**Crab-shaped hand controller for posing a simulated crab**

**Who and why**
- A university group studying legged motion builds it for its own experiments. Students bend the legs of a crab puppet, and a simulated crab copies the pose.
- Mouse and sliders are too slow for twelve joints at once.

**What it must do**
- Four legs, each with three joints to match the simulation: swing, lift and knee.
- Travel: swing 50° or more, lift 150°, knee 110° to each side of straight.
- Steps of 0.5° or finer. The true pose is known as soon as it is plugged in.
- A leg stays where it is put, however the body is held. The legs need not carry the body; it is held, or laid on its back or belly.
- Two eyes that software can light.

**Limits**
- Body within 140 mm long, 130 wide and 70 high. Whole device under 250 g.
- One USB port supplies it: 5 V, about 0.5 W.
- Withstands a 10 N finger on any foot, and a 100 N hand on the belly while it lies on its back.
- Indoors, 10 to 35 °C.
- Students can open it, repair it and reprogram it with ordinary tools.

**Volume and cost**
- 20 a year.
- Bought parts and material: 120 euros each at most.

**Who makes it**
- The university workshop: filament and resin printers, laser cutter, small mill and lathe, sheet bending, electronics bench. Outside suppliers offer circuit boards, powder printing, moulding, machining and catalogue parts.

**Design reasoning**

**Holding a pose with no motor**

Nothing here has to move by itself. Each of the twelve joints needs a bearing, an absolute angle reading and enough drag to hold a light leg. I could use small servos and read them back. Twelve at 9 g are 108 g, where twelve board potentiometers are 31 g. On a device of about 225 g that brings it to 302 g, over the 250 g limit. Magnetic encoders read well, but each joint would then need its own bearing and friction element, and the 120 euros would go quickly. A 9 mm potentiometer with a 6 mm shaft gives all three functions in one cheap part. Over 280° of travel and 1,024 counts, one step is 0.27°.

The drag decides whether this works. With sparsely filled prints, a stretched leg has a middle link of about 7 g and a tip link of about 5 g, sensor parts included. About the lift axis, 7 g at 25 mm and 5 g at 55 mm ask 4.4 mN m. With the body held on end, the swing axis also carries the hip link: 6 g at 20 mm, 7 g at 51 mm and 5 g at 81 mm ask 8.7 mN m. The knee asks under 1. The sensors are sold with 2 to 20 mN m, so I sort them. The eight that hold 10 mN m or more go to swing and lift, and the knees take the others. If a lot is spread evenly, 10/18 of it passes, so eight good ones mean buying about 15. That is cheaper than twelve friction washers and their adjustment.

**Two boards and four hips in one body**

Twelve analog signals rule out the smallest controller boards unless I add a multiplexer. An Arduino Mega has 16 analog inputs, takes its 5 V from USB, and students can program it. It measures 101.6 × 53.3 mm. The four swing sensors are soldered straight to a second board, 78 × 76 mm, which saves twelve loose wires. Side by side the boards are 131 mm wide before any wall, and end to end 178 mm long. Both break the envelope. With the Mega turned crosswise behind the sensor board they would fit, at 129 mm, but all four hips would then crowd one end of the body. So they are stacked: sensor board in the dome, Mega in the belly with its parts facing the dome, legs leaving between the shells.

The 30 mm shaft sets the height. The sensor board's top is at 17.6 mm and the shafts end at 47.6. The Mega's headers and jumper plugs hang 22.5 mm below its component face, which leaves 8.3 mm over the sensor board for the wires to turn. With a 20 mm shaft and the stack closed up to suit, the plugs would hit the board. The hubs stand at x = ±33, just outside the Mega's edges, and the belly ends at 60 mm.

**Legs that fold past themselves**

The sensor has one shaft end, so a link hangs on one side of it. A fork would need a second bearing and would catch the blade as the knee folds. I put hip and tip links in one plane and the middle link 11 mm beside them, so the blade passes freely. Lengths are 26 mm, 40 mm and about 48 mm to the foot.

A sensor's own stops are too small for a finger on a long lever, so every joint stops earlier. At the knee, a dog on each link meets the other at 130° to each side, 10° short of the sensor's end. At the swing, a block on the hip link meets two horns in the belly, giving 81° in front and 61° behind. The lift ends where the middle link meets a shell.

Each wired sensor sits between two low cheeks that take its torque. Behind its collar the link also bears on the shaft, so the glue isn't asked to hold it straight. Hip and middle links grip their shafts in D bores, which set the zero on the shaft's flat. A bore's flat and two small ribs stand back 0.1 mm, because a printed bore closes up.

**When a finger leans on a foot**

In the knee's plane, 10 N at 48 mm on dogs at 6 mm radius gives 80 N. They overlap by 2.4 × 1.8 mm, so the pressure is 18.5 MPa. PLA stands about 50.

Sideways, the stretched leg is a 114 mm lever from the swing axis: 1.14 N m. The horn touches the block from 3.5 to 11 mm out, so it takes about 157 N at 7.25 mm. On 7.5 × 1.8 mm that averages 12 MPa. The reaction would bend the swing sensor's shaft, so the hub ends in an 8.6 mm cap that runs in an 8.9 mm socket in the belly. The lift shaft sees 10 N × 88 mm. Its weakest section, 4.5 mm across the flat, has a modulus of about 13 mm³: at most 68 MPa, about half of what glass-filled PBT carries. The sharp shoulder where the flat starts could use up the other half, so its notch stress has to be worked out.

**Making twenty**

Two shell moulds at, say, 4,000 euros together would add 40 euros to each of the first hundred devices, a third of the budget. Filament-printed PLA needs no tooling, and 35 °C is well below its softening point near 60 °C. The dome prints crown down and the belly floor down, both on supports, so that bosses, lugs and clips grow upright. The supports leave scars on the outside, which I accept. Ridge and lobes of the dome end in small flats to print and rest on. Walls are 2 mm. Seats in the hip and tip links are drilled to size after printing. The sensor board is etched FR4.

**Wires and closing up**

Each lift or knee sensor has three wires, 24 in all. They are laced through the sensor board before their pads, so a pull doesn't reach the solder. Lift wires pass through an ear on the hip link. Knee wires hang in a free loop and enter over the dome's rim; the loop has about 110 mm of free wire, and I estimate that the furthest pose needs 105. That is too close for an estimate: the path must be measured at the ends of travel before release, and the loop lengthened if it pulls. Sixteen jumpers join the boards, with slack to open the shells.

Each leg is assembled first, with a dab of hot-melt at every shaft and seat. The legs go on the sensor board's shafts while both its faces can be reached for soldering. The board then slides into the dome with its two lamps entering the eye holes, and takes four screws. The Mega clips into the belly and takes four small screws. The jumpers go in, and five level screws close the shells. The hubs have 0.8 mm of end room, so closing doesn't clamp them. For repair the same five screws come out. A leg sensor has to be freed from its glue with alcohol, since heat would soften the PLA, and a swing sensor unsoldered too.

**Against the brief**

- Twelve joints and two lit eyes: met.
- Swing: met, 61° at the rear, 81° in front, for 50°. Knee: met, 130° each way for 110°.
- Lift: 187 to 213° with the knee straight and the leg swung about 30°, for 150°. Swung out to 57°, every leg falls short, because its middle link then stands at the shells' corner. A front leg has only about 55°, from the dome's rim some 25° below level to the belly some 30° above it; a rear leg has about 85°. The shells' corners must be cut back, or the buyer asked whether 150° is needed there.
- Steps: met, 0.27° for 0.5°. Pose at plug-in: met, since the track is absolute.
- Holding: to be tested. The swing has 10 mN m against 8.7, a thin margin, and the spread within a lot is unknown.
- Body: met, 122.4 × 117 × 60 mm with screw heads, within 140 × 130 × 70. Mass: to be tested; 225 g is an estimate for sparsely filled prints, and solid ones would pass 250.
- Power: the Mega takes 80 mA, the sensors 6 and the eyes 18, so 0.52 W at full brightness. That meets "about 0.5 W"; dimming the eyes to half gives 0.48 W.
- 10 N on a foot: dogs and horns are in hand by the sums above; the lift shaft waits for its notch sum. The glue, the sensor's grip on its shaft, the swing sensors' solder joints and the middle link's contact with the shells at the ends of the lift are to be tested.
- 100 N on the belly: the end walls see under 1 MPa. The dome's bending over its three small flats is to be tested, and so is the belly floor's sag, because beyond 0.8 mm it would press on the hubs.
- 10 to 35 °C: met by PLA. The sensors' greased drag falls with warmth, so they must be sorted at 35 °C.
- Repair and reprogramming: met with a screwdriver, a soldering iron, alcohol and a USB lead, though the glued joints make a leg repair slow.
- 120 euros: not costed; the Mega, about 15 sensors and the small parts have to be priced before release. Potentiometers, a stock controller and untooled prints serve it; the spare sensors work against it.
- 20 a year: met by printing, one every 2.6 weeks; sorting and 24 hand-soldered wires are the slow part.

design.py (build123d, millimetres) builds the pieces and their assembly, and ends with product, the parts list, where each made piece names the folder of its shop programs. Its other words: bodies: what moves as one, the first standing still; joins: how the copies of a body hold; joints: a tree, each at 0 in the pose drawn; stops: copies that meet at the end of a range; cables: drawn only; order: each copy with the way it comes from, and how far; show: about six seconds of the product at work; yearly: how many are made in a year; spec: the ratings, loads, sizes and flows of such a product; drives: what moves each axis; tools: tool points with their payload. Part 1 of 2:

FILE: design.py
"""A hand-posed input device with four legs of three potentiometers each.

It lies on its back: the dome is on the floor, +z points to the belly and +y to the neck with the eyes.
"""
import functools
import itertools
import math

from build123d import *


# ---------------------------------------------------------------- axes
HIP_Z = 36  # the plane of the hip links
SWING_X, SWING_Y = 33, 28  # the four upright axes
HIP_LENGTH, MIDDLE_LENGTH = 26, 40
MIDDLE_OFFSET = 11  # the middle link lies beside hip and tip link, toward the nearer end of the body
# side in x, end in y; swing off the sideways line; rise of the middle link and of the blade toward the belly
LEGS = {"A": (-1, 1, 29, -10, 66), "B": (1, 1, 28, -20, 66), "C": (-1, -1, 31, -42, 50), "D": (1, -1, 26, -43, 41)}
SWING_STOPS = {1: (-24, 57), -1: (-4, 57)}  # front and rear: where the belly stops a hip link, off the sideways line
KNEE_BEND = 130  # to each side of the straight leg, 10 short of the sensor's own stops

# ---------------------------------------------------------------- shells
WALL = 2
REAR_Y, FRONT_Y = -62, 60
SEAM_Z, WINDOW_Z = 27, 44.4  # the dome's rim and the belly's edge; the legs swing between them
EDGE_Z = 46  # where the belly's ledge turns down
REST_Z = 0.3  # ridge and lobes end in three small flats, on which the dome is printed and rests
# dome, rear to front: half width at the rim, crown, depth of the hollows beside the ridge, fullness
DOME_ROWS = [(30.5, 19, 0.4, 1), (40.5, 10, 1, 1), (47.5, 3.5, 1.6, 1), (52.5, 0.7, 2.2, 1), (56, 0, 2.4, 1), (58, 0, 2.4, 1), (58.5, 0, 2.4, 1),
             (58, 0, 2.4, 1), (55.5, 1.2, 2, 1), (50.5, 4.8, 1.1, 1), (45, 9, 0.3, 1), (42, 10.5, 0, 1.05), (40.5, 10.5, 0, 1.05)]
# its section from ridge to rim: share of the half width, share of the height, share of the hollow
DOME_SECTION = [(0, 0, 0), (0.1, 0, 0.8), (0.22, 0, 1), (0.42, 0, 0.03), (0.62, 0.09, 0), (0.8, 0.27, 0), (0.93, 0.55, 0), (0.985, 0.8, 0), (1, 1, 0)]
# belly, rear to front: floor height, groove depth, floor half width, crease x and z, half width at the edge and at the seam
BELLY_ROWS = [(51, 1, 25, 30.5, 47.5, 33.5, 35), (56.5, 1.6, 25, 33, 49, 40.5, 43), (59, 1.8, 25, 35.5, 49.5, 45, 48), (60, 1.2, 26, 38, 50, 47.5, 52),
              (60, 0.5, 27, 40, 50.5, 49, 55), (60, 0, 28, 41.5, 51, 50, 56.5), (60, 0, 28, 42, 51.5, 50, 57), (60, 0, 28, 41.5, 52, 49, 55),
              (60, 0, 27, 40, 52, 47.5, 52), (60, 0, 26, 38, 52, 44, 48), (59.5, 0, 25, 36, 51.5, 41.5, 45), (57, 0, 24, 34, 50.5, 39.5, 42),
              (52, 0, 22, 32, 48.5, 37.5, 40)]
BELLY_CREASES = (5, 7)  # the points of its section at the crease and at the edge
TAB_Y, TAB_WIDTH, TAB_INNER_X = -4, 13, 50  # the belly's two side tabs
END_WALL_HALF, WINDOW_R, LIP_LAND = 25.5, 6, 0.6
EYE_X, EYE_Z, EYE_HOLE = 12, 20.5, 5.5
SOCKET_PLAY, SOCKET_MOUTH_D, SOCKET_D = 0.3, 11.4, 12.2  # the belly's bearing over each hub
HORN_Z, HORN_T, HORN_ROOT, HORN_REACH, HORN_INNER_X = 41.2, 6, 2, 12, 28  # its two stops hang clear of the lift sensor and of the Mega
END_PLAY = 0.8  # over a hip link's hub and cap, so that the shells close without bearing on it

# ---------------------------------------------------------------- screws
SCREW_D, SCREW_L, SCREW_HEAD_D, SCREW_HEAD_H, SCREW_PILOT, SCREW_CLEAR = 2.9, 9.5, 5.5, 2.4, 2.3, 3.5  # shells and sensor board
SMALL_SCREW_D, SMALL_SCREW_L, SMALL_HEAD_D, SMALL_HEAD_H, SMALL_PILOT = 2.2, 6.5, 4.2, 1.8, 1.7  # the Mega
SHELL_SCREW_Z, FRONT_SCREW_X, HEAD_RECESS_D = 32.5, 20, 6.2
REAR_SCREW_X = -5  # beside the USB opening
LUG_WIDTH, LUG_DEPTH, LUG_TOP_Z, LUG_PLAY = 8, 9, 37, 0.2
BOSS_D, PILOT_SPARE = 7, 1
NECK_D, NECK_HEIGHT = 5, 2.5  # the Mega's bosses end in a neck that stands between its solder joints

# ---------------------------------------------------------------- potentiometer, PTV09A with a 30 mm flatted shaft
POT_FRONT, POT_BACK, POT_WIDTH, POT_HEIGHT, FRAME_LENGTH, POT_SHEET = 5.5, 6.5, 9.8, 5.5, 8.6, 0.4
COLLAR_D, COLLAR_HEIGHT = 7, 2
SHAFT_D, SHAFT_END, SHAFT_CHAMFER = 6, 30, 0.5
OVER_FLAT, FLAT_LENGTH = 4.5, 12  # the flat faces the pins at the middle of the travel
POT_PIN_X, POT_PIN_PITCH, POT_PIN_Z, POT_PIN_WIDTH, POT_PIN_SHEET = 7, 2.5, 2.5, 0.8, 0.3
POT_LUG_PITCH, POT_LUG_WIDTH, POT_LUG_LENGTH = 8.8, 1.8, 4
POT_TRAVEL, ROTOR_D, ROTOR_Z, ROTOR_ROOM_D, STOP_ANGLE = 280, 6.8, 1.8, 8.2, 30
TAG_ANGLE, TAG_LENGTH = 40, 5  # the pins of the wired sensors are bent out
HOLD_TORQUE = 10  # mN m: the least that a sensor holds at rest to be fitted at a swing or a lift

# ---------------------------------------------------------------- links
SEAT_Y, SEAT_PLAY, LEAD_IN = 2.5, 0.15, 0.4  # a sensor's seat, off the link's middle plane
CHEEK_HEIGHT, CHEEK_T, CHEEK_FOOT = 1.5, 1.5, (11, 14)  # the two walls that hold its frame
COLLAR_BORE, COLLAR_DEPTH, JOURNAL_BORE = 7.1, 2.2, 6.1  # behind the collar the link bears on the shaft itself
SHAFT_BORE, RIB_R, RIB_CRUSH, RIB_ANGLE = 6.3, 0.8, 0.04, 60  # D bore for a 6 mm flatted shaft; two ribs press it onto its flat
BORE_ALLOWANCE = 0.1  # flat and ribs stand back by the most that a printed bore closes on each side
HUB_FOOT, HUB_TOP = 7.5, 7  # the hub's ends, under and over the plane of the hip links
HUB_D, CAP_D, CAP_T, CAP_CHAMFER, VENT_D = 11, 8.6, 0.8, 0.8, 2  # the hub's cap runs in the belly's socket
STOP_REACH, STOP_WIDTH = 11, 10  # the block at the hub that meets the belly's stops
EAR_X, EAR_T, EAR_HEIGHT, EAR_HOLE_Y, EAR_RIM, EAR_HOLE = 7, 2, 8.8, 12.5, 2, 1.5  # the ear that holds the lift wires
# the knee's stop: a dog on the blade meets one on the middle link, in a band that lies so far off the blade's middle plane
DOG_RADII, DOG_BAND, DOG_PLAY = (4.8, 7.2), (4.2, 6), 0.3
DRILL_POINT = 118
# rows of a link: x, z, heading, half height, middle in y, half thickness
HIP_ROWS = [(0, 0, 0, 6.5, 0, 4.6), (7, 0, 0, 6.3, -0.5, 4.5), (13, 0, 0, 6.3, -0.7, 4.3), (19, 0, 0, 6.9, -0.3, 3.7), (HIP_LENGTH + 1, 0, 0, 7.5, -0.1, 3.6)]
MIDDLE_ROWS = [(-1, 0, 0, 6, 0, 3.6), (10, 0, 0, 6.4, 0, 4.7), (20, 0.3, 0, 7.4, 0, 5.8), (30, 0.5, 0, 8.1, 0, 6.4), (MIDDLE_LENGTH, 0.3, 0, 7.4, 0, 5.8)]
FRONT_TIP_ROWS = [(1, 1.5, 0, 10.3, 0, 3.9), (11, 1.2, 0, 10, 0, 3.9), (20, 2, 10, 8, 0, 3.5), (28, 5.5, 28, 5.4, 0, 2.9), (33.5, 10.5, 52, 3.2, 0, 2.2),
                  (37.5, 16.5, 64, 1.9, -0.2, 1.6), (41, 24, 70, 1, -0.5, 0.9)]
# the rear blades are longer, and lean toward the waist
REAR_TIP_ROWS = [(1, 1.5, 0, 10.3, 0, 3.9), (11, 1, 0, 10, -0.5, 3.8), (22, 1.5, 10, 7.8, -1.7, 3.2), (32, 4.5, 28, 5, -3.5, 2.4), (38, 9.5, 55, 3, -5.2, 2),
                 (41, 16, 76, 1.9, -7, 1.6), (42, 24, 88, 1, -9, 0.9)]
HIP_NOSE, MIDDLE_HEEL, MIDDLE_NOSE, TIP_HEEL = 7.5, 6, 6.5, 9.5  # the round ends, beyond the first or last row
LINK_BOSS_D, LINK_BOSS_Y = 9.5, 8
LONG_BOSS_Y, GLUE_HOLE_D, GLUE_HOLE_Y = 12, 2, 9  # leg B has one long boss at the knee
FOOT_R = 0.7  # a nozzle leaves no sharper point
KNEE_POT_ANGLE = 45  # between the knee sensor and its blade

# ---------------------------------------------------------------- sensor board
BOARD_WIDTH, BOARD_LENGTH, BOARD_CORNER, BOARD_T, BOARD_Z = 78, 76, 9, 1.6, 16
BOARD_TOP = BOARD_Z + BOARD_T
BOARD_SCREWS, BOARD_HOLE = [(x * 17, y * 28) for y in (1, -1) for x in (-1, 1)], 3.2
PITCH, PIN_SIDE, PIN_HOLE, POT_LUG_HOLE = 2.54, 0.64, 1, 2.2
HEADER_X, HEADER_Y, HEADER_PINS, HEADER_BASE, PIN_LENGTH = -5.5, 7.5, 16, 2.5, 6
# An outer sensor's wires go down through plain holes and come up into their pads: the middle hole, and the way to the pads
LACING = {"lift": ((33, 2.5), (0, 1)), "knee": ((36.5, 16.5), (-1, 0))}
LACING_SPAN, RELIEF_HOLE = 8.5, 1.7
LED_PAD_Y, LED_Y, LED_LEAD = 35.5, 51, 0.5  # the lamps end 0.4 inside the front wall
RESISTOR_X, RESISTOR_Y, RESISTOR_HOLE = (10, 5), 20, 0.8
PLUG_SIDE, PLUG_LENGTH, CONTACT_GAP = 2.5, 14, 0.6  # jumper housings, 2.54 mm pitch; a contact is sprung narrower than its pin

# ---------------------------------------------------------------- Arduino Mega 2560 R3, from its corner by the power jack
MEGA_LENGTH, MEGA_WIDTH, MEGA_T, MEGA_HOLE, MEGA_HEADER_H = 101.6, 53.34, 1.6, 3.2, 8.5
MEGA_Y, MEGA_Z = -53.5, 50  # its rear edge and its solder side
MEGA_SCREWS = [(13.97, 2.54), (15.24, 50.8), (90.17, 50.8), (96.52, 2.54)]
MEGA_SPARE_HOLES = [(66.04, 7.62), (66.04, 35.56)]
ANALOG_ROW, DIGITAL_ROW = 2.54, 50.8
POWER_AT, A0_AT, A8_AT, D21_AT, D7_AT, SCL_AT = 27.94, 50.8, 73.66, 68.58, 45.72, 18.8  # first pin of each header
USB_AT, USB_OUT, USB_LENGTH, USB_WIDTH, USB_HEIGHT = 38.1, 6.3, 16.2, 12, 10.9  # USB type B socket
GRIP_WIDTH, GRIP_HEIGHT, GRIP_PLAY = 11.5, 10.5, 0.75  # the grip of a USB type B plug
TAIL_D, TAIL_HEIGHT = 1.9, 1.8  # the headers' solder joints
CLIP_Y, CLIP_ROOT, CLIP_TIP, CLIP_T, CLIP_BARB, CLIP_PLAY, CLIP_FLARE = 12, 14, 3, 0.9, 0.4, 0.1, 0.8

# ---------------------------------------------------------------- wires
WIRE_D, WRAP_D, JUMPER_D = 1.4, 1.2, 1.2
SLEEVE_D, SLEEVE_START, SLEEVE_R = 2.3, 0.8, 25  # heat-shrink: straight on the tag, then curved with the wire
SLEEVE_ARCS = {"knee": 28, "lift": 14}  # the lift's sleeves end under the belly

BOTTOM = (Align.CENTER, Align.CENTER, Align.MIN)


def cos(degrees):
    return math.cos(math.radians(degrees))


def sin(degrees):
    return math.sin(math.radians(degrees))


# ================================================================ places
def hand(leg):
    """+1 for legs B and C, -1 for their mirror images A and D."""
    return LEGS[leg][0] * LEGS[leg][1]


def hip_place(leg, swing=None):
    """A hip link as drawn, or at another swing off the sideways line."""
    side, end, swing = *LEGS[leg][:2], LEGS[leg][2] if swing is None else swing
    return Location(Plane((side * SWING_X, end * SWING_Y, HIP_Z), x_dir=(side * cos(swing), end * sin(swing), 0), z_dir=(0, 0, 1)))


def middle_place(leg):
    return hip_place(leg) * Pos(HIP_LENGTH, hand(leg) * MIDDLE_OFFSET, 0) * Rot(0, -LEGS[leg][3], 0)


def tip_place(leg):
    return middle_place(leg) * Pos(MIDDLE_LENGTH, -hand(leg) * MIDDLE_OFFSET, 0) * Rot(0, LEGS[leg][3] - LEGS[leg][4], 0)


def in_seat(joint, side=1):
    """A wired sensor's base, from the point at which its axis crosses the hip or tip link."""
    return Rot(0, KNEE_POT_ANGLE if joint == "knee" else 0, 0) * Rot(-90 * side, 0, 0) * Pos(0, 0, -SEAT_Y - POT_HEIGHT)


def pot_place(joint, leg):
    """A sensor's base: its shaft along z, its pins toward -x."""
    side, end = LEGS[leg][:2]
    if joint == "swing":
        return Pos(side * SWING_X, end * SWING_Y, BOARD_TOP) * Rot(0, 0, 90 - 90 * side)
    return (hip_place(leg) * Pos(HIP_LENGTH, 0, 0) if joint == "lift" else tip_place(leg)) * in_seat(joint, hand(leg))


def in_bore(joint, side=1):
    """A sensor's shaft in the link that it carries. Its flat puts the middle of the travel at a straight, level leg that points sideways."""
    if joint == "swing":
        return Pos(0, 0, BOARD_TOP - HIP_Z)
    return Pos(MIDDLE_LENGTH if joint == "knee" else 0, -side * MIDDLE_OFFSET, 0) * in_seat(joint, side)


def shaft_place(joint, leg):
    return (hip_place(leg) if joint == "swing" else middle_place(leg)) * in_bore(joint, hand(leg))


def tag_place(joint, leg, k):
    """The tip of a wired sensor's tag: z runs on along the wire, and x is the way that it curves. k: 5 V, wiper, ground."""
    way, curve = Vector(-cos(TAG_ANGLE), 0, -sin(TAG_ANGLE)), Vector(sin(TAG_ANGLE), 0, -cos(TAG_ANGLE))
    tip = Vector(-POT_PIN_X, POT_PINS[k] * hand(leg), POT_PIN_Z) + way * TAG_LENGTH
    return pot_place(joint, leg) * Location(Plane(tip, x_dir=curve if joint == "knee" else -curve, z_dir=way))


def at(place, x=0, y=0, z=0):
    return (place * Pos(x, y, z)).position


def facing(point, way):
    return Location(Plane(point, z_dir=way))


POTS = [(joint, leg) for joint in ("swing", "lift", "knee") for leg in LEGS]
POT_PINS = (-POT_PIN_PITCH, 0, POT_PIN_PITCH)
MEGA = Location(Plane((-MEGA_WIDTH / 2, MEGA_Y, MEGA_Z), x_dir=(0, 1, 0), z_dir=(0, 0, -1)))
MEGA_FACE = MEGA * Pos(0, 0, MEGA_T)
USB_X = USB_AT - MEGA_WIDTH / 2
# its headers: first pin, columns, rows
MEGA_HEADERS = [*((x, ANALOG_ROW, 8, 1) for x in (POWER_AT, A0_AT, A8_AT)), *((x, DIGITAL_ROW, 8, 1) for x in (D7_AT, D21_AT)),
                (SCL_AT, DIGITAL_ROW, 10, 1), (37 * PITCH, 3 * PITCH, 2, 18)]
# where the five shell screws' heads bear, z outward, each on one wall's thickness: two front, one rear, one at each side
SHELL_SCREWS = [*(facing((x * FRONT_SCREW_X, FRONT_Y - SCREW_HEAD_H, SHELL_SCREW_Z), (0, 1, 0)) for x in (-1, 1)),
                facing((REAR_SCREW_X, REAR_Y + WALL, SHELL_SCREW_Z), (0, -1, 0)),
                *(facing((x * (TAB_INNER_X + WALL), TAB_Y, SHELL_SCREW_Z), (x, 0, 0)) for x in (-1, 1))]
HEADER_PADS = [(HEADER_X, HEADER_Y + (k - (HEADER_PINS - 1) / 2) * PITCH) for k in range(HEADER_PINS)]
# the Mega's pin for each of them: 5 V, ground, PWM 3, PWM 2, A0 to A11
MEGA_PINS = [(POWER_AT + 4 * PITCH, ANALOG_ROW), (POWER_AT + 5 * PITCH, ANALOG_ROW), (D7_AT + 4 * PITCH, DIGITAL_ROW), (D7_AT + 5 * PITCH, DIGITAL_ROW),
             *((A0_AT + k * PITCH, ANALOG_ROW) for k in range(8)), *((A8_AT + k * PITCH, ANALOG_ROW) for k in range(4))]
LED_PADS = [[(side * EYE_X + k * PITCH / 2, LED_PAD_Y) for k in (-1, 1)] for side in (1, -1)]
RESISTOR_PADS = [[(x, RESISTOR_Y + k * PITCH) for k in (0, 4)] for x in RESISTOR_X]


def relief_holes(joint, leg, onward=0):
    """Holes that take the pull and the bending of an outer sensor's three wires off their pads: 5 V, wiper, ground."""
    (side, end), ((x, y), (dx, dy)) = LEGS[leg][:2], LACING[joint]
    return [(side * (x + onward * dx + k * PITCH * dy), end * (y + onward * dy - k * PITCH * dx)) for k in (-1, 0, 1)]


def wire_pads(joint, leg):
    return relief_holes(joint, leg, LACING_SPAN)


def pot_pads(leg):
    """Holes for a swing sensor's three pins and for its two lugs."""
    place = pot_place("swing", leg)
    return [tuple(at(place, -POT_PIN_X, y))[:2] for y in POT_PINS], [tuple(at(place, 0, k * POT_LUG_PITCH / 2))[:2] for k in (-1, 1)]


# ================================================================ lofted bodies
def even(rows, count):
    """Rows at even steps, on curves that pass through the given ones and don't overshoot them."""
    steps = [math.hypot(b[0] - a[0], b[1] - a[1], b[3] - a[3]) for a, b in zip(rows, rows[1:])]
    rates = [[(v - u) / h for u, v in zip(a, b)] for a, b, h in zip(rows, rows[1:], steps)]
    slopes = [rates[0], *([2 * p * q / (p + q) if p * q > 0 else 0 for p, q in zip(a, b)] for a, b in zip(rates, rates[1:])), rates[-1]]
    out = []
    for i in range(count):
        s, k = i * sum(steps) / (count - 1), 0
        while k < len(steps) - 1 and s > steps[k]:
            s, k = s - steps[k], k + 1
        t, h = s / steps[k], steps[k]
        out.append([(1 + 2 * t) * (1 - t) ** 2 * a + t * (1 - t) ** 2 * h * p + t * t * (3 - 2 * t) * b + t * t * (t - 1) * h * q
                    for a, b, p, q in zip(rows[k], rows[k + 1], slopes[k], slopes[k + 1])])
    return out


def round_end(row, depth, blunt=1):
    """Rows that close a link over depth beyond a row; blunt under 1 keeps its thickness longer."""
    x, z, heading, height, y, thickness = row
    return [(x + depth * sin(a), z, heading, height * cos(a), y, thickness * cos(a) ** blunt) for a in (20, 40, 55, 70, 82)]


def link_body(rows, fullness):
    """A smooth solid through oval sections; fullness 2 is an ellipse, 3 is nearly flat-sided."""
    oval = [[math.copysign(abs(v) ** (2 / fullness), v) if abs(v) > 1e-9 else 0 for v in (cos(a), sin(a))] for a in range(0, 360, 30)]
    with BuildPart() as body:
        for x, z, heading, height, y, thickness in even(rows, 24):
            with BuildSketch(Plane((x, y, z), x_dir=(-sin(heading), 0, cos(heading)), z_dir=(cos(heading), 0, sin(heading)))):
                with BuildLine():
                    Spline([(height * a, thickness * b) for a, b in oval], periodic=True)
                make_face()
        loft()
    return body.part


def finer(halves):
    """Half sections with one more between each two, on smooth curves."""
    rows = [[Vector(point) for point in half] for half in halves]
    rows = [[3 * (a - b) + c for a, b, c in zip(*rows[:3])], *rows, [3 * (c - b) + a for a, b, c in zip(*rows[-3:])]]
    out = [halves[0]]
    for k in range(len(halves) - 1):
        out += [[tuple((9 * (b + c) - a - d) / 16)[:2] for a, b, c, d in zip(*rows[k:k + 4])], halves[k + 1]]
    return out


def row_y(halves, i):
    return REAR_Y + (FRONT_Y - REAR_Y) * i / (len(halves) - 1)


def inset(halves, wall, way):
    """Half sections moved inward by a wall. way: +1 if the shell opens toward +z. The last point goes 1 past the seam."""
    out = []
    for i, half in enumerate(halves):
        before, after, row = max(i - 1, 0), min(i + 1, len(halves) - 1), []
        for k, point in enumerate(half):
            across = (Vector(half[min(k + 1, len(half) - 1)]) - Vector(point)).normalized() if k < len(half) - 1 else Vector(0, 0)
            across = (across + (Vector(point) - Vector(half[k - 1])).normalized()).normalized() if k else Vector(1, 0)
            inward = Vector(-across.Y, across.X) * way
            slope = (Vector(halves[after][k]) - Vector(halves[before][k])).dot(inward) / (row_y(halves, after) - row_y(halves, before))
            row.append(tuple(Vector(point) + inward * wall * math.hypot(1, slope))[:2])
        out.append([*row[:-1], (row[-1][0], SEAM_Z + way)])
    return out


def shell_body(halves, creases=()):
    """A solid through half sections (x, z), at even steps from rear to front, mirrored about x = 0 and flat at the seam."""
    halves = finer(finer(halves))
    ends, waist = [0, *creases, len(halves[0]) - 1], halves[len(halves) // 2]
    run = [0, *itertools.accumulate(math.dist(a, b) for a, b in zip(waist, waist[1:]))]
    with BuildPart() as body:
        for i, half in enumerate(halves):
            with BuildSketch(Plane.XZ.offset(-row_y(halves, i))):
                with BuildLine():
                    for side in (1, -1):
                        for a, b in zip(ends, ends[1:]):
                            add(Edge.make_spline([Vector(side * x, z) for x, z in half[a:b + 1]], parameters=run[a:b + 1]))
                    Line(half[-1], (-half[-1][0], half[-1][1]))
                make_face()
        loft()
    return body.part


def dome_halves():
    return [[(width * x, crown + (SEAM_Z - crown) * z ** full + hollow * h) for x, z, h in DOME_SECTION] for width, crown, hollow, full in DOME_ROWS]


def belly_halves():
    return [[(0, floor - groove), (0.35 * flat, floor - 0.25 * groove), (0.7 * flat, floor - 0.1), (flat, floor - 0.9),
             (flat + 0.6 * (cx - flat), floor - 0.5 * (floor - cz)), (cx, cz), (cx + 0.55 * (edge - cx), cz - 0.35 * (cz - EDGE_Z)), (edge, EDGE_Z),
             (edge + 0.25 * (seam - edge) + 0.3, EDGE_Z - 3), (edge + 0.68 * (seam - edge) + 0.3, HIP_Z - 1), (seam, SEAM_Z)]
            for floor, groove, flat, cx, cz, edge, seam in BELLY_ROWS]


def between_end_walls():
    """Trims the room of a shell so that its two end walls stay."""
    split(bisect_by=Plane.XZ.offset(-REAR_Y - WALL), keep=Keep.BOTTOM)
    split(bisect_by=Plane.XZ.offset(WALL - FRONT_Y), keep=Keep.TOP)


def lug_footprint(screw, depth=LUG_DEPTH):
    """Plan of the block in which a shell screw bites, on z = 0."""
    middle, out = at(screw, z=-WALL - LUG_PLAY - depth / 2), screw.z_axis.direction
    return Location(Plane((middle.X, middle.Y, 0), x_dir=out, z_dir=(0, 0, 1)))


def bore(place, d, length, lead_in=LEAD_IN):
    """A hole from a face along the place's -z, with a lead-in."""
    with BuildPart(mode=Mode.PRIVATE) as tool:
        Cylinder(d / 2, length, align=(Align.CENTER, Align.CENTER, Align.MAX))
        Cone(d / 2, d / 2 + lead_in, lead_in, align=(Align.CENTER, Align.CENTER, Align.MAX))
    return place * tool.part


def sector(radius, middle, angle):
    with BuildSketch(mode=Mode.PRIVATE) as piece:
        with BuildLine():
            arc = CenterArc((0, 0), radius, middle - angle / 2, angle)
            Polyline(arc @ 1, (0, 0), arc @ 0)
        make_face()
    return piece.sketch


# ================================================================ printed pieces
SHELL_PILOT_DEPTH = LUG_DEPTH + PILOT_SPARE  # through the lug
BOARD_PILOT_DEPTH = SCREW_L - BOARD_T + PILOT_SPARE
MEGA_PILOT_DEPTH = SMALL_SCREW_L - MEGA_T + PILOT_SPARE
CAP_TOP = BOARD_TOP + SHAFT_END + SOCKET_PLAY + CAP_T - HIP_Z  # over the plane of the hip links
POINT_SLOPE = cos(DRILL_POINT / 2) / sin(DRILL_POINT / 2)
FLAT_X, FLAT_Z = SHAFT_D / 2 - OVER_FLAT, SHAFT_END - FLAT_LENGTH  # a shaft's flat, and the shoulder under it
SOCKET_Z = HIP_Z + HUB_TOP + END_PLAY


def make_top_shell():
    outside, inside = shell_body(dome_halves()), shell_body(inset(dome_halves(), WALL, 1))
    with BuildPart() as room:
        add(inside)
        between_end_walls()
        # bosses for the sensor board, and the roots of the five lugs
        with Locations(BOARD_SCREWS):
            Cylinder(BOSS_D / 2, BOARD_Z, align=BOTTOM, mode=Mode.SUBTRACT)
        with Locations([lug_footprint(screw) * Pos(LUG_DEPTH / 2, 0, 0) for screw in SHELL_SCREWS]):
            Box(2 * LUG_DEPTH, LUG_WIDTH, LUG_TOP_Z, align=BOTTOM, mode=Mode.SUBTRACT)
    pilots = [*(bore(screw * Pos(0, 0, -WALL - LUG_PLAY), SCREW_PILOT, SHELL_PILOT_DEPTH) for screw in SHELL_SCREWS),
              *(bore(Pos(x, y, BOARD_Z), SCREW_PILOT, BOARD_PILOT_DEPTH) for x, y in BOARD_SCREWS)]
    with BuildPart() as shell:
        add(outside)
        split(bisect_by=Plane.XY.offset(REST_Z))
        add(room.part, mode=Mode.SUBTRACT)
        # lugs that reach into the belly, with a lead-in
        with BuildPart() as lugs:
            with Locations([lug_footprint(screw) * Pos(0, 0, SEAM_Z) for screw in SHELL_SCREWS]):
                Box(LUG_DEPTH, LUG_WIDTH, LUG_TOP_Z - SEAM_Z, align=BOTTOM)
            chamfer(lugs.edges().group_by(Axis.Z)[-1], 1)
        add(pilots, mode=Mode.SUBTRACT)
        with Locations([facing((side * EYE_X, FRONT_Y, EYE_Z), (0, 1, 0)) for side in (-1, 1)]):
            Cylinder(EYE_HOLE / 2, 3 * WALL, mode=Mode.SUBTRACT)
    return shell.part


def hip_guides():
    """Over each hub a pad, with a socket that takes the leg's tilt off the swing sensor and two horns that end its swing"""
    top, floor_z, bore_r = MEGA_Z + 2 * BOSS_D, HIP_Z + CAP_TOP + END_PLAY, (CAP_D + SOCKET_PLAY) / 2
    face, back = STOP_WIDTH / 2, STOP_WIDTH / 2 + HORN_T
    horn = [(HORN_ROOT, face), (HORN_ROOT, back), (HORN_REACH, back), (HORN_REACH, face)]  # beside a hip link that lies at its stop
    with BuildPart(mode=Mode.PRIVATE) as guides:
        for leg in "BD":
            inner, outer = ([tuple(at(hip_place(leg, swing), x, way * y))[:2] for x, y in horn]
                            for swing, way in zip(SWING_STOPS[LEGS[leg][1]], (-hand(leg), hand(leg))))
            for corners, z in ((inner, HORN_Z), (outer, HORN_Z), ([*inner[1:], *outer[:0:-1]], SOCKET_Z)):
                with BuildSketch(Plane.XY.offset(z)):
                    Polygon(*corners, align=None)
                extrude(amount=top - z, dir=(0, 0, 1))
        split(bisect_by=Plane.YZ.offset(HORN_INNER_X))
        with Locations((SWING_X, -SWING_Y), (SWING_X, SWING_Y)):
            Cylinder(HUB_D / 2 + 2 * SOCKET_PLAY, SOCKET_Z, align=BOTTOM, mode=Mode.SUBTRACT)
        with Locations((SWING_X, -SWING_Y, SOCKET_Z), (SWING_X, SWING_Y, SOCKET_Z)):
            Cone(SOCKET_MOUTH_D / 2, SOCKET_D / 2, MEGA_Z - SOCKET_Z, align=BOTTOM)  # the taper leads the Mega's edge in
            with Locations((0, 0, MEGA_Z - SOCKET_Z)):
                Cylinder(SOCKET_D / 2, top - MEGA_Z, align=BOTTOM)
            Cylinder(bore_r, floor_z - SOCKET_Z, align=BOTTOM, mode=Mode.SUBTRACT)
            Cone(bore_r + LEAD_IN, bore_r, LEAD_IN, align=BOTTOM, mode=Mode.SUBTRACT)
        mirror(about=Plane.YZ)
    return guides.part


def make_bottom_shell():
    outside, inside = shell_body(belly_halves(), creases=BELLY_CREASES), shell_body(inset(belly_halves(), WALL, -1), creases=BELLY_CREASES)
    guides, reach = hip_guides(), 2 * (FRONT_Y - REAR_Y) / 3
    with BuildPart() as window:
        Box(reach, reach, WINDOW_Z, align=BOTTOM)
        fillet(window.edges(), WINDOW_R)
    windows = [(x * (END_WALL_HALF + reach / 2), TAB_Y + y * (TAB_WIDTH + reach) / 2) for x in (-1, 1) for y in (-1, 1)]
    # the windows' lips end in an upright land, so that no sharp edge meets a wire or a finger
    with BuildPart() as lips:
        with Locations((0, 0, 2 * LIP_LAND)), Locations(windows):
            add(window.part)
        extrude(section(outside, Plane.XY.offset(WINDOW_Z + LIP_LAND), mode=Mode.PRIVATE), amount=WINDOW_Z + LIP_LAND, both=True, mode=Mode.SUBTRACT)
    # a pair of clips for the Mega's long edges; they taper to spread their strain, both faces of a barb are ramps, and the tips flare
    clip_x, barb_x, catch_z = MEGA_WIDTH / 2 + CLIP_PLAY, MEGA_WIDTH / 2 - CLIP_BARB, MEGA_Z - MEGA_T - CLIP_BARB
    root_z, tip_z = MEGA_Z + BOSS_D + 1, catch_z - 3
    with BuildPart() as clips:
        with BuildSketch(Plane.XZ):
            Polygon((clip_x, root_z), (clip_x, catch_z + clip_x - barb_x), (barb_x, catch_z), (barb_x, catch_z - 0.3), (clip_x + CLIP_FLARE, tip_z),
                    (clip_x + CLIP_FLARE + CLIP_T, tip_z), (clip_x + CLIP_T, catch_z - 1), (clip_x + CLIP_T, root_z), align=None)
        extrude(amount=CLIP_ROOT / 2, both=True)
        with BuildSketch(Plane.YZ):
            Polygon((-CLIP_TIP / 2, tip_z), (CLIP_TIP / 2, tip_z), (CLIP_TIP / 2, catch_z), (CLIP_ROOT / 2, root_z), (-CLIP_ROOT / 2, root_z),
                    (-CLIP_TIP / 2, catch_z), align=None)
        extrude(amount=MEGA_WIDTH, mode=Mode.INTERSECT)
        mirror(about=Plane.YZ)
    with BuildPart() as boss:
        with BuildSketch(Plane.XZ):
            Polygon((0, 0), (NECK_D / 2, 0), (NECK_D / 2, -NECK_HEIGHT), (BOSS_D / 2, (NECK_D - BOSS_D) / 2 - NECK_HEIGHT), (BOSS_D / 2, -2 * BOSS_D),
                    (0, -2 * BOSS_D), align=None)
        revolve(axis=Axis.Z)
    with BuildPart() as room:
        add(inside)
        between_end_walls()
        add(guides, mode=Mode.SUBTRACT)
        # bosses under the Mega
        with Locations([MEGA * Pos(x, y, 0) for x, y in MEGA_SCREWS]):
            add(boss.part, mode=Mode.SUBTRACT)
        with Locations((0, -CLIP_Y), (0, CLIP_Y)):
            add(clips.part, mode=Mode.SUBTRACT)
        # pads behind the sunk screw heads
        with Locations([lug_footprint(screw, 0) * Pos(LUG_PLAY, 0, 0) for screw in SHELL_SCREWS]):
            Box(LUG_DEPTH, LUG_WIDTH + WALL, MEGA_Z + BOSS_D, align=(Align.MIN, Align.CENTER, Align.MIN), mode=Mode.SUBTRACT)
    # a window for each leg and its wires leaves the two end walls, the two side tabs and the hips' guides
    with BuildPart() as openings:
        with Locations(windows):
            add(window.part)
        add(guides, mode=Mode.SUBTRACT)
    pilots = [bore(MEGA * Pos(x, y, 0), SMALL_PILOT, MEGA_PILOT_DEPTH) for x, y in MEGA_SCREWS]
    with BuildPart() as shell:
        add(outside)
        add(room.part, mode=Mode.SUBTRACT)
        add(openings.part, mode=Mode.SUBTRACT)
        add(lips.part, mode=Mode.SUBTRACT)
        # opening for the USB type B plug
        with BuildSketch(Plane.XZ.offset(-REAR_Y)):
            with Locations((USB_X, MEGA_Z - MEGA_T - USB_HEIGHT / 2)):
                RectangleRounded(GRIP_WIDTH + 2 * GRIP_PLAY, GRIP_HEIGHT + 2 * GRIP_PLAY, 2.5)
        extrude(amount=WALL, both=True, mode=Mode.SUBTRACT)
        add(pilots, mode=Mode.SUBTRACT)
        with Locations(SHELL_SCREWS):
            Cylinder(SCREW_CLEAR / 2, 3 * WALL, mode=Mode.SUBTRACT)
            Cylinder(HEAD_RECESS_D / 2, 3 * WALL, align=BOTTOM, mode=Mode.SUBTRACT)
    return shell.part


def sensor_seat(place):
    """For the sensor whose base is at the place: a pad on the link, and the tool that cuts its pocket and its stepped bore.

    What the pocket leaves of the pad are two cheeks beside the frame. Collar and journal take the tilt, so the glue only keeps the sensor in.
    """
    collar_end = POT_HEIGHT + COLLAR_DEPTH
    with BuildPart(mode=Mode.PRIVATE) as pad:
        with BuildSketch(Plane.XY.offset(POT_HEIGHT + SEAT_Y)):
            RectangleRounded(*CHEEK_FOOT, 3.5)
        with BuildSketch(Plane.XY.offset(POT_HEIGHT - CHEEK_HEIGHT)):
            RectangleRounded(FRAME_LENGTH, POT_WIDTH + 2 * (SEAT_PLAY + CHEEK_T), 1)
        loft()
    with BuildPart(mode=Mode.PRIVATE) as tool:
        half, rim = POT_WIDTH / 2 + SEAT_PLAY, POT_HEIGHT - CHEEK_HEIGHT
        with BuildSketch(Plane.YZ.offset(-POT_BACK - SEAT_PLAY)):
            wall = [(half, POT_HEIGHT), (half, rim + LEAD_IN), (half + 2 * LEAD_IN, rim - LEAD_IN)]
            Polygon(*wall[::-1], *((-y, z) for y, z in wall), align=None)
        extrude(amount=POT_FRONT + POT_BACK + 2 * SEAT_PLAY)
        with BuildSketch(Plane.XZ):
            Polygon((0, POT_HEIGHT), (COLLAR_BORE / 2 + LEAD_IN, POT_HEIGHT), (COLLAR_BORE / 2, POT_HEIGHT + LEAD_IN), (COLLAR_BORE / 2, collar_end),
                    (JOURNAL_BORE / 2, collar_end + (COLLAR_BORE - JOURNAL_BORE) / 2 * POINT_SLOPE), (JOURNAL_BORE / 2, FLAT_Z), (0, FLAT_Z), align=None)
        revolve(axis=Axis.Z)
    return place * pad.part, place * tool.part


def shaft_bore(place, mouth, end):
    """D bore for the shaft at the place, from a lead-in at mouth to end along it. The flat clocks the link, and stops on the shaft's shoulder."""
    rib_tip = SHAFT_D / 2 - RIB_CRUSH + BORE_ALLOWANCE
    with BuildPart(mode=Mode.PRIVATE) as tool:
        with BuildSketch():
            Circle(SHAFT_BORE / 2)
            with PolarLocations(rib_tip + RIB_R, 2, -RIB_ANGLE, 4 * RIB_ANGLE):
                Circle(RIB_R, mode=Mode.SUBTRACT)
        extrude(amount=end)
        with Locations((FLAT_X - BORE_ALLOWANCE, 0, FLAT_Z)):
            Box(SHAFT_D, 2 * SHAFT_D, end, align=(Align.MAX, Align.CENTER, Align.MIN), mode=Mode.SUBTRACT)
        with Locations((0, 0, mouth)):
            Cone(SHAFT_BORE / 2 + 2 * LEAD_IN, SHAFT_BORE / 2 - LEAD_IN, 2.4)
    return place * tool.part


@functools.cache
def make_hip_link_bc():
    arm = link_body([*HIP_ROWS, *round_end(HIP_ROWS[-1], HIP_NOSE, 0.7)], 2.6)
    pad, seat = sensor_seat(Pos(HIP_LENGTH, 0, 0) * in_seat("lift"))
    swing_bore = shaft_bore(in_bore("swing"), HIP_Z - HUB_FOOT - BOARD_TOP, SHAFT_END + SOCKET_PLAY)
    with BuildPart() as link:
        with BuildSketch(Plane.XY.offset(-HUB_FOOT)):  # hub and stop block
            Circle(HUB_D / 2)
            Rectangle(STOP_REACH, STOP_WIDTH, align=(Align.MIN, Align.CENTER))
        extrude(amount=HUB_FOOT + HUB_TOP)
        chamfer(link.edges().group_by(Axis.Z)[0], LEAD_IN)
        Cylinder(CAP_D / 2, CAP_TOP, align=BOTTOM)
        chamfer(link.edges().sort_by(Axis.Z)[-1], CAP_CHAMFER)
        with BuildSketch(Plane.YZ.offset(EAR_X)):  # the ear, with a hole for each wire
            RectangleRounded(EAR_HOLE_Y + EAR_RIM, EAR_HEIGHT, 1.5, align=(Align.MAX, Align.CENTER))
            with Locations([(-EAR_HOLE_Y, z) for z in POT_PINS]):
                Circle(EAR_HOLE / 2, mode=Mode.SUBTRACT)
        extrude(amount=EAR_T / 2, both=True)
        add([arm, pad])
        add([swing_bore, seat], mode=Mode.SUBTRACT)
        Cylinder(VENT_D / 2, CAP_TOP, align=BOTTOM, mode=Mode.SUBTRACT)  # lets air and spare glue out
    return link.part


def knee_dog(middle, y0, y1):
    """Part of a ring about the y axis, centred at an angle from x. Two of them leave the knee its bend to each side."""
    with BuildPart(mode=Mode.PRIVATE) as dog:
        with BuildSketch(Plane.XZ.offset(-y1)):
            add(sector(DOG_RADII[1], middle, 180 - KNEE_BEND))
            Circle(DOG_RADII[0], mode=Mode.SUBTRACT)
        extrude(amount=y1 - y0)
    return dog.part


def middle_link(hip_boss, knee_boss):
    club = link_body([*round_end(MIDDLE_ROWS[0], -MIDDLE_HEEL, 0.6)[::-1], *MIDDLE_ROWS, *round_end(MIDDLE_ROWS[-1], MIDDLE_NOSE, 0.6)], 2.3)
    dog = Pos(MIDDLE_LENGTH, 0, 0) * knee_dog(180, DOG_BAND[0] - MIDDLE_OFFSET, 0)
    knee_face, middle = MIDDLE_OFFSET - DOG_BAND[1] - DOG_PLAY, POT_HEIGHT + SEAT_Y + MIDDLE_OFFSET  # middle: the link's plane, along a shaft
    bores = [shaft_bore(in_bore(joint), middle - face, middle + 2 * LONG_BOSS_Y) for joint, face in (("lift", MIDDLE_ROWS[0][-1]), ("knee", knee_face))]
    with BuildPart() as link:
        add(club)
        with BuildSketch(Plane.XZ.offset(knee_face)), Locations((MIDDLE_LENGTH, 0)):  # a flat over which the blade's dog passes
            add(sector(DOG_RADII[1] + DOG_PLAY, 0, 180 + KNEE_BEND))
            Circle(DOG_RADII[0])
        extrude(amount=MIDDLE_OFFSET, mode=Mode.SUBTRACT)
        add(dog)
        for x, height in ((0, hip_boss), (MIDDLE_LENGTH, knee_boss)):
            if height:
                with Locations(facing((x, 0, 0), (0, 1, 0))):
                    Cylinder(LINK_BOSS_D / 2, height, align=BOTTOM)
        chamfer([e for e in link.edges().filter_by(GeomType.CIRCLE) if e.center().Y > LINK_BOSS_Y - LEAD_IN], LEAD_IN)
        add(bores, mode=Mode.SUBTRACT)
    return link.part


@functools.cache
def make_middle_link_c():
    return middle_link(LINK_BOSS_Y, LINK_BOSS_Y)


def make_middle_link_b():
    plain = middle_link(0, LONG_BOSS_Y)
    with BuildPart() as link:
        add(plain)
        with Locations(Pos(MIDDLE_LENGTH, GLUE_HOLE_Y, 0) * Rot(0, -15, 0)):
            Cylinder(GLUE_HOLE_D / 2, LINK_BOSS_D, align=BOTTOM, mode=Mode.SUBTRACT)
    return link.part


def tip_link(rows):
    blade = link_body([*round_end(rows[0], -TIP_HEEL, 1.1)[::-1], *rows], 2)
    pad, seat = sensor_seat(in_seat("knee"))
    dog = knee_dog(0, 0, DOG_BAND[1])
    with BuildPart() as link:
        add(blade)
        fillet(link.faces().filter_by(GeomType.PLANE).sort_by(Axis.Z)[-1].edges(), FOOT_R)
        add([pad, dog])
        add(seat, mode=Mode.SUBTRACT)
    return link.part


@functools.cache
def make_tip_link_b():
    return tip_link(FRONT_TIP_ROWS)


@functools.cache
def make_tip_link_c():
    return tip_link(REAR_TIP_ROWS)


def other_hand(piece):
    with BuildPart() as link:
        add(piece)
        mirror(about=Plane.XZ, mode=Mode.REPLACE)
    return link.part


def make_hip_link_ad():
    return other_hand(make_hip_link_bc())


def make_middle_link_ad():
    return other_hand(make_middle_link_c())


def make_tip_link_a():
    return other_hand(make_tip_link_b())


def make_tip_link_d():
    return other_hand(make_tip_link_c())


# ================================================================ sensor board
def make_sensor_board():
    with BuildPart() as board:
        with BuildSketch():
            RectangleRounded(BOARD_WIDTH, BOARD_LENGTH, BOARD_CORNER)
            wires, reliefs = ([hole for wired in POTS[4:] for hole in holes(*wired)] for holes in (wire_pads, relief_holes))
            pins, lugs = ([pad for leg in LEGS for pad in pot_pads(leg)[k]] for k in (0, 1))
            for d, spots in ((BOARD_HOLE, BOARD_SCREWS), (PIN_HOLE, [*HEADER_PADS, *LED_PADS[0], *LED_PADS[1], *wires, *pins]), (POT_LUG_HOLE, lugs),
                             (RESISTOR_HOLE, [*RESISTOR_PADS[0], *RESISTOR_PADS[1]]), (RELIEF_HOLE, reliefs)):
                with Locations(spots):
                    Circle(d / 2, mode=Mode.SUBTRACT)
        extrude(amount=BOARD_T)
    return board.part


# ================================================================ bought pieces
def make_pot_housing():
    top = POT_HEIGHT - POT_SHEET
    rib = sector(ROTOR_ROOM_D, 180, 360 - POT_TRAVEL - STOP_ANGLE)
    with BuildPart() as housing:
        with Locations(((POT_FRONT - POT_BACK) / 2, 0, 0)):
            Box(POT_FRONT + POT_BACK, POT_WIDTH - 2 * POT_SHEET, top, align=BOTTOM)
        chamfer(housing.edges().filter_by(Axis.Z), 0.6)
        with BuildSketch():  # it stands on four feet
            Rectangle(2 * POT_FRONT - 4, POT_WIDTH)
            Rectangle(3 * POT_BACK, POT_WIDTH - 4)
        extrude(amount=0.7, mode=Mode.SUBTRACT)
        with BuildSketch(Plane.XY.offset(ROTOR_Z)):  # the rotor's room, with the rib that ends its travel
            Circle(ROTOR_ROOM_D / 2)
            add(rib, mode=Mode.SUBTRACT)
            Circle(ROTOR_D / 2 + 0.05)
        extrude(amount=top, mode=Mode.SUBTRACT)
    return housing.part


def make_pot_frame():
    top, half, inner = POT_HEIGHT - POT_SHEET, FRAME_LENGTH / 2, POT_WIDTH / 2 - POT_SHEET
    with BuildPart() as frame:
        with BuildSketch(Plane.XZ.offset(-inner)):  # cheek with two slots
            with Locations((0, POT_HEIGHT / 2)):
                Rectangle(2 * half, POT_HEIGHT)
            with Locations((-2, 0), (2, 0)):
                RectangleRounded(2, 5, 0.6, mode=Mode.SUBTRACT)
        extrude(amount=-POT_SHEET)
        with BuildSketch(Plane.YZ):  # sprung lug with its kink
            lug = POT_LUG_PITCH / 2 - POT_SHEET
            line = [(inner, 0), (lug, -1), (lug, -1.7), (lug + 0.6, -2.5), (lug, -3.3), (lug, -POT_LUG_LENGTH)]
            Polygon(*line, *((y + POT_SHEET, z) for y, z in line[::-1]), align=None)
        extrude(amount=POT_LUG_WIDTH / 2, both=True)
        chamfer(frame.edges().filter_by(Axis.Y).group_by(Axis.Z)[0], 0.6)
        mirror(about=Plane.XZ)
        with Locations((0, 0, top)):
            Box(2 * half, POT_WIDTH, POT_SHEET, align=BOTTOM)
            Cylinder(COLLAR_D / 2, POT_SHEET + COLLAR_HEIGHT, align=BOTTOM)
            Cylinder(SHAFT_D / 2 + 0.025, SHAFT_END, mode=Mode.SUBTRACT)
    return frame.part


def make_pot_shaft():
    lug = sector(ROTOR_ROOM_D / 2 - 0.1, 0, STOP_ANGLE)
    with BuildPart() as shaft:
        with BuildSketch(Plane.XY.offset(ROTOR_Z + 0.05)):
            Circle(ROTOR_D / 2)
            add(lug)
        extrude(amount=POT_HEIGHT - POT_SHEET - ROTOR_Z - 0.1)
        with Locations((0, 0, POT_HEIGHT - 1)):
            Cylinder(SHAFT_D / 2, SHAFT_END - POT_HEIGHT + 1, align=BOTTOM)
        with Locations((FLAT_X, 0, FLAT_Z)):
            Box(SHAFT_D, 2 * SHAFT_D, SHAFT_END, align=(Align.MAX, Align.CENTER, Align.MIN), mode=Mode.SUBTRACT)
        chamfer(shaft.edges().group_by(Axis.Z)[-1], SHAFT_CHAMFER)
    return shaft.part


def pot_terminal(angle, length):
    """A flat pin that leaves the housing along -x and is bent toward its base."""
    knee = Vector(-POT_PIN_X, POT_PIN_Z)
    line = [Vector(-POT_BACK, POT_PIN_Z), knee, knee - Vector(cos(angle), sin(angle)) * length]
    out = [Vector(0, 1), Vector(-sin(angle / 2), cos(angle / 2)) / cos(angle / 2), Vector(-sin(angle), cos(angle))]
    with BuildPart() as pin:
        with BuildSketch(Plane.XZ):
            Polygon(*(p + n * POT_PIN_SHEET / 2 for p, n in zip(line, out)), *(p - n * POT_PIN_SHEET / 2 for p, n in zip(line[::-1], out[::-1])), align=None)
        extrude(amount=POT_PIN_WIDTH / 2, both=True)
    return pin.part


def make_pot_pin():
    return pot_terminal(90, POT_PIN_Z + 3.5)


def make_pot_tag():
    return pot_terminal(TAG_ANGLE, TAG_LENGTH)


def shrunk_sleeve(arc):
    """Heat-shrink tube as shrunk on a tag and its wire."""
    with BuildPart() as sleeve:
        with BuildSketch():
            Circle(SLEEVE_D / 2)
            Circle(WIRE_D / 2, mode=Mode.SUBTRACT)
        revolve(axis=Axis((SLEEVE_R, 0, 0), (0, 1, 0)), revolution_arc=arc)
        with BuildSketch():
            Circle(SLEEVE_D / 2)
            Rectangle(POT_PIN_SHEET, POT_PIN_WIDTH, mode=Mode.SUBTRACT)
        extrude(amount=SLEEVE_START - TAG_LENGTH)
    return sleeve.part


def make_sleeve():
    return shrunk_sleeve(SLEEVE_ARCS["knee"])


def make_short_sleeve():
    return shrunk_sleeve(SLEEVE_ARCS["lift"])


def make_eye_led():
    """5 mm lamp along +y, its leads bent down to the board."""
    run, drop = LED_Y - LED_PAD_Y, EYE_Z - BOARD_Z + 1
    with BuildPart() as led:
        with BuildSketch():
            with BuildLine():
                Polyline((0, 8.6), (0, 0), (2.9, 0), (2.9, 1), (2.5, 1), (2.5, 6.1))
                RadiusArc((2.5, 6.1), (0, 8.6), -2.5)
            make_face()
        revolve(axis=Axis.Y)
        with Locations((-PITCH / 2, -run - LED_LEAD / 2, LED_LEAD / 2), (PITCH / 2, -run - LED_LEAD / 2, LED_LEAD / 2)):
            Box(LED_LEAD, run + 1, LED_LEAD, align=(Align.CENTER, Align.MIN, Align.MAX))
            Box(LED_LEAD, LED_LEAD, drop, align=(Align.CENTER, Align.MIN, Align.MAX))
    return led.part


def make_pin_header():
    with BuildPart() as header:
        Box(PLUG_SIDE, HEADER_PINS * PITCH, HEADER_BASE, align=BOTTOM)
        with Locations((0, 0, -3)), GridLocations(0, PITCH, 1, HEADER_PINS):
            Box(PIN_SIDE, PIN_SIDE, 3 + HEADER_BASE + PIN_LENGTH, align=BOTTOM)
    return header.part


def make_jumper_socket():
    with BuildPart() as socket:
        Box(PLUG_SIDE, PLUG_SIDE, PLUG_LENGTH, align=BOTTOM)
        Box(CONTACT_GAP, CONTACT_GAP, PIN_LENGTH + 1, align=BOTTOM, mode=Mode.SUBTRACT)
    return socket.part


def make_jumper_plug():
    with BuildPart() as plug:
        Box(PLUG_SIDE, PLUG_SIDE, PLUG_LENGTH, align=BOTTOM)
        Box(PIN_SIDE, PIN_SIDE, 2 * PIN_LENGTH)
    return plug.part

def make_mega_board():
    with BuildPart() as board:
        with BuildSketch():
            Polygon((0, 0), (MEGA_LENGTH - 2.54, 0), (MEGA_LENGTH - 2.54, 1.27), (MEGA_LENGTH, 3.81), (MEGA_LENGTH, 38.1), (MEGA_LENGTH - 2.54, 40.64),
                    (MEGA_LENGTH - 2.54, MEGA_WIDTH - 1.52), (MEGA_LENGTH - 4.06, MEGA_WIDTH), (0, MEGA_WIDTH), align=None)
            with Locations(MEGA_SCREWS + MEGA_SPARE_HOLES):
                Circle(MEGA_HOLE / 2, mode=Mode.SUBTRACT)
        extrude(amount=MEGA_T)
        # USB bridge chip, regulator, crystal, reset button, programming header
        for x, y, length, width, height in ((20, 34, 5, 5, 1), (8, 17.5, 6.5, 7, 1.8), (20, 26, 11, 4.6, 3.5), (75, 28, 6, 6, 3.5), (64.9, 27.9, 5, 7.6, 2.5)):
            with Locations((x, y, MEGA_T)):
                Box(length, width, height, align=BOTTOM)
        with Locations((64.9, 27.9, MEGA_T)), GridLocations(PITCH, PITCH, 2, 3):
            Box(PIN_SIDE, PIN_SIDE, MEGA_HEADER_H, align=BOTTOM)
        with Locations([(x + i * PITCH, y + k * PITCH) for x, y, columns, rows in MEGA_HEADERS for i in range(columns) for k in range(rows)]):
            Cone(PIN_SIDE / 2, TAIL_D / 2, TAIL_HEIGHT, align=(Align.CENTER, Align.CENTER, Align.MAX))
    return board.part


def mega_header(columns, rows):
    """A socket strip, from its first pin."""
    with BuildPart() as header:
        with Locations(((columns - 1) * PITCH / 2, (rows - 1) * PITCH / 2, MEGA_HEADER_H)):
            Box(columns * PITCH, rows * PITCH, MEGA_HEADER_H, align=(Align.CENTER, Align.CENTER, Align.MAX))
            with GridLocations(PITCH, PITCH, columns, rows):
                Box(CONTACT_GAP, CONTACT_GAP, 2 * (PIN_LENGTH + 1), mode=Mode.SUBTRACT)
    return header.part


def make_mega_header():
    return mega_header(*MEGA_HEADERS[0][2:])


def make_mega_long_header():
    return mega_header(*MEGA_HEADERS[-2][2:])


def make_mega_end_header():
    return mega_header(*MEGA_HEADERS[-1][2:])


def make_mega_usb_socket():
    with BuildPart() as socket:
        Box(USB_LENGTH, USB_WIDTH, USB_HEIGHT, align=(Align.MIN, Align.CENTER, Align.MIN))
        with BuildSketch(Plane.YZ.shift_origin((0, 0, USB_HEIGHT / 2))) as mouth:
            Rectangle(8.45, 7.78)
            chamfer(mouth.vertices().group_by(Axis.Y)[-1], 1.4)
            Rectangle(5.6, 3.2, mode=Mode.SUBTRACT)
        extrude(amount=9, mode=Mode.SUBTRACT)
    return socket.part


def make_mega_power_jack():
    with BuildPart() as jack:
        Box(3.5, 9, 11, align=(Align.MIN, Align.CENTER, Align.MIN))
        Box(13.2, 9, 6.5, align=(Align.MIN, Align.CENTER, Align.MIN))
        with Locations(facing((0, 0, 6.5), (1, 0, 0))):
            Cylinder(4, 13.2, align=BOTTOM)
            Cylinder(3.15, 10, align=BOTTOM, mode=Mode.SUBTRACT)
            Cylinder(1, 10, align=BOTTOM)
    return jack.part


def make_mega_processor():
    with BuildPart() as chip:
        Box(16, 16, 0.4, align=BOTTOM)
        Box(14, 14, 1.2, align=BOTTOM)
    return chip.part


def make_mega_capacitor():
    with BuildPart() as can:
        Box(6.6, 6.6, 1, align=BOTTOM)
        Cylinder(3.15, 5.8, align=BOTTOM)
    return can.part


def tapping_screw(d, length, head_d, head_h):
    with BuildPart() as screw:
        with BuildSketch(Plane.XZ):
            Polygon((0, -length), (0.1 * d, -length), (d / 2, 0.8 * d - length), (d / 2, 0), (head_d / 2, 0), (head_d / 2, 0.58 * head_h),
                    (0.33 * head_d, head_h), (0, head_h), align=None)
        revolve(axis=Axis.Z)
        with Locations((0, 0, head_h)):  # cross recess
            Box(0.5 * head_d, 0.12 * head_d, head_h, mode=Mode.SUBTRACT)
            Box(0.12 * head_d, 0.5 * head_d, head_h, mode=Mode.SUBTRACT)
    return screw.part


def make_shell_screw():
    return tapping_screw(SCREW_D, SCREW_L, SCREW_HEAD_D, SCREW_HEAD_H)


def make_mega_screw():
    return tapping_screw(SMALL_SCREW_D, SMALL_SCREW_L, SMALL_HEAD_D, SMALL_HEAD_H)


# ================================================================ travel
# From the pose as drawn to where two pieces meet. Swing counts toward the nearer end of the body, lift and knee toward the belly.
SWING_RANGES = {leg: tuple(stop - swing for stop in SWING_STOPS[end]) for leg, (_, end, swing, _, _) in LEGS.items()}  # horn to horn
LIFT_RANGES = {"A": (-90, 121), "B": (-81, 132), "C": (-49.5, 137.5), "D": (-52.5, 144.5)}  # dome to belly, with the knee straight
KNEE_RANGES = {leg: (rise - blade - KNEE_BEND, rise - blade + KNEE_BEND) for leg, (*_, rise, blade) in LEGS.items()}  # dog to dog
RANGES = {"swing": SWING_RANGES, "lift": LIFT_RANGES, "knee": KNEE_RANGES}


def joint_axis(joint, leg):
    return Vector(0, 0, hand(leg)) if joint == "swing" else -hip_place(leg).y_axis.direction


if __name__ == "__main__":
    hip_ad, hip_bc, middle_ad = make_hip_link_ad(), make_hip_link_bc(), make_middle_link_ad()
    housing, frame, shaft, pin, tag = make_pot_housing(), make_pot_frame(), make_pot_shaft(), make_pot_pin(), make_pot_tag()
    led, plug, socket, header, capacitor = make_eye_led(), make_jumper_plug(), make_jumper_socket(), make_mega_header(), make_mega_capacitor()
    sleeve, short_sleeve, shell_screw, mega_screw = make_sleeve(), make_short_sleeve(), make_shell_screw(), make_mega_screw()
    assembly = Compound(children=[
        Location() * make_top_shell(),  # Top shell-1
        Location() * make_bottom_shell(),  # Bottom shell-1
        *[hip_place(leg) * hip_ad for leg in "AD"],  # Hip link AD
        *[hip_place(leg) * hip_bc for leg in "BC"],  # Hip link BC
        *[middle_place(leg) * middle_ad for leg in "AD"],  # Middle link AD
        middle_place("B") * make_middle_link_b(),  # Middle link B-1
        middle_place("C") * make_middle_link_c(),  # Middle link C-1
        tip_place("A") * make_tip_link_a(),  # Tip link A-1
        tip_place("B") * make_tip_link_b(),  # Tip link B-1
        tip_place("C") * make_tip_link_c(),  # Tip link C-1
        tip_place("D") * make_tip_link_d(),  # Tip link D-1
        *[pot_place(*pot) * housing for pot in POTS],  # Potentiometer housing
        *[pot_place(*pot) * frame for pot in POTS],  # Potentiometer frame
        *[shaft_place(*pot) * shaft for pot in POTS],  # Potentiometer shaft
        *[pot_place(*pot) * Pos(0, y, 0) * pin for pot in POTS[:4] for y in POT_PINS],  # Potentiometer pin
        *[pot_place(*pot) * Pos(0, y, 0) * tag for pot in POTS[4:] for y in POT_PINS],  # Potentiometer tag
        *[tag_place("lift", leg, k) * short_sleeve for leg in LEGS for k in range(3)],  # Short heat-shrink sleeve
        *[tag_place("knee", leg, k) * sleeve for leg in LEGS for k in range(3)],  # Heat-shrink sleeve
        Pos(0, 0, BOARD_Z) * make_sensor_board(),  # Sensor board-1
        Pos(HEADER_X, HEADER_Y, BOARD_TOP) * make_pin_header(),  # Pin header-1
        *[Pos(side * EYE_X, LED_Y, EYE_Z) * led for side in (-1, 1)],  # Eye LED
        *[Pos(x, y, BOARD_TOP + HEADER_BASE) * socket for x, y in HEADER_PADS],  # Jumper socket
        *[MEGA_FACE * Pos(x, y, MEGA_HEADER_H) * plug for x, y in MEGA_PINS],  # Jumper plug
        MEGA * make_mega_board(),  # Mega board-1
        *[MEGA_FACE * Pos(x, y, 0) * header for x, y, _, _ in MEGA_HEADERS[:-2]],  # Mega header
        MEGA_FACE * Pos(*MEGA_HEADERS[-2][:2], 0) * make_mega_long_header(),  # Mega long header-1
        MEGA_FACE * Pos(*MEGA_HEADERS[-1][:2], 0) * make_mega_end_header(),  # Mega end header-1
        MEGA_FACE * Pos(-USB_OUT, USB_AT, 0) * make_mega_usb_socket(),  # Mega USB socket-1
        MEGA_FACE * Pos(-1.8, 3 * PITCH + 0.5, 0) * make_mega_power_jack(),  # Mega power jack-1
        MEGA_FACE * Pos(51, 28, 0) * make_mega_processor(),  # Mega processor-1
        *[MEGA_FACE * Pos(x, 9.5, 0) * capacitor for x in (19, 26)],  # Mega capacitor
        *[place * shell_screw for place in (*SHELL_SCREWS, *(Pos(x, y, BOARD_TOP) for x, y in BOARD_SCREWS))],  # Shell screw
        *[MEGA_FACE * Pos(x, y, 0) * mega_screw for x, y in MEGA_SCREWS],  # Mega screw
    ])


# ================================================================ wiring
# A knee's wires are one free loop of 110 mm or more from the sleeves to their relief holes
KNEE_LOOPS = {"A": [(-83, 23, 40), (-75, 20, 56), (-66, 14, 53), (-64, 8, 31)],
              "B": [(85, 23, 14), (71, 13, 49), (69, 10, 48), (64, 7, 32)],
              "C": [(-72, -24, 25), (-70, -28, 34), (-62, -21, 53), (-61, -17, 51), (-61, -15, 31)],
              "D": [(68, -22, 24), (69, -30, 36), (60, -24, 52), (60, -19, 50), (60, -14, 31)]}
# Front and rear: it comes in on the dome's rim, below the lift sensor's way, and runs on under the hip link
KNEE_ENTRIES = {1: [(59, 6, 29), (52, 7, 28.5)], -1: [(57, -14.5, 29), (51, -14.5, 28)]}
WIRE_BEND = 4.5
WIRE_COLOURS = ("#c8203a plastic", "#f0ecec plastic", "#1a1a1a plastic")  # 5 V, wiper, ground
JUMPER_COLOURS = ("#c8203a plastic", "#1a1a1a plastic", *["#e8801a plastic"] * 2, *["#f0ecec plastic", "#e6c828 plastic", "#2e9646 plastic"] * 4)
BUNDLE_R, WRAP_R, WRAP_TURNS = 0.9, 2.3, 3
JUMPER_BEND, JUMPER_Z, EYE_LOOP_Y = 4.5, 42, -20
X, Y, Z = Vector(1, 0, 0), Vector(0, 1, 0), Vector(0, 0, 1)


def cable(d, finish, stations):
    return {"d": d, "finish": finish, "through": [[body, xyz(point), xyz(way.normalized())] for body, point, way in stations]}


def square_to(way, vector):
    return (vector - way * vector.dot(way)).normalized()


def around(way, across, angle, radius):
    """A step off a cable's middle, at an angle about its way from a direction across it."""
    return (across * cos(angle) + way.cross(across) * sin(angle)) * radius
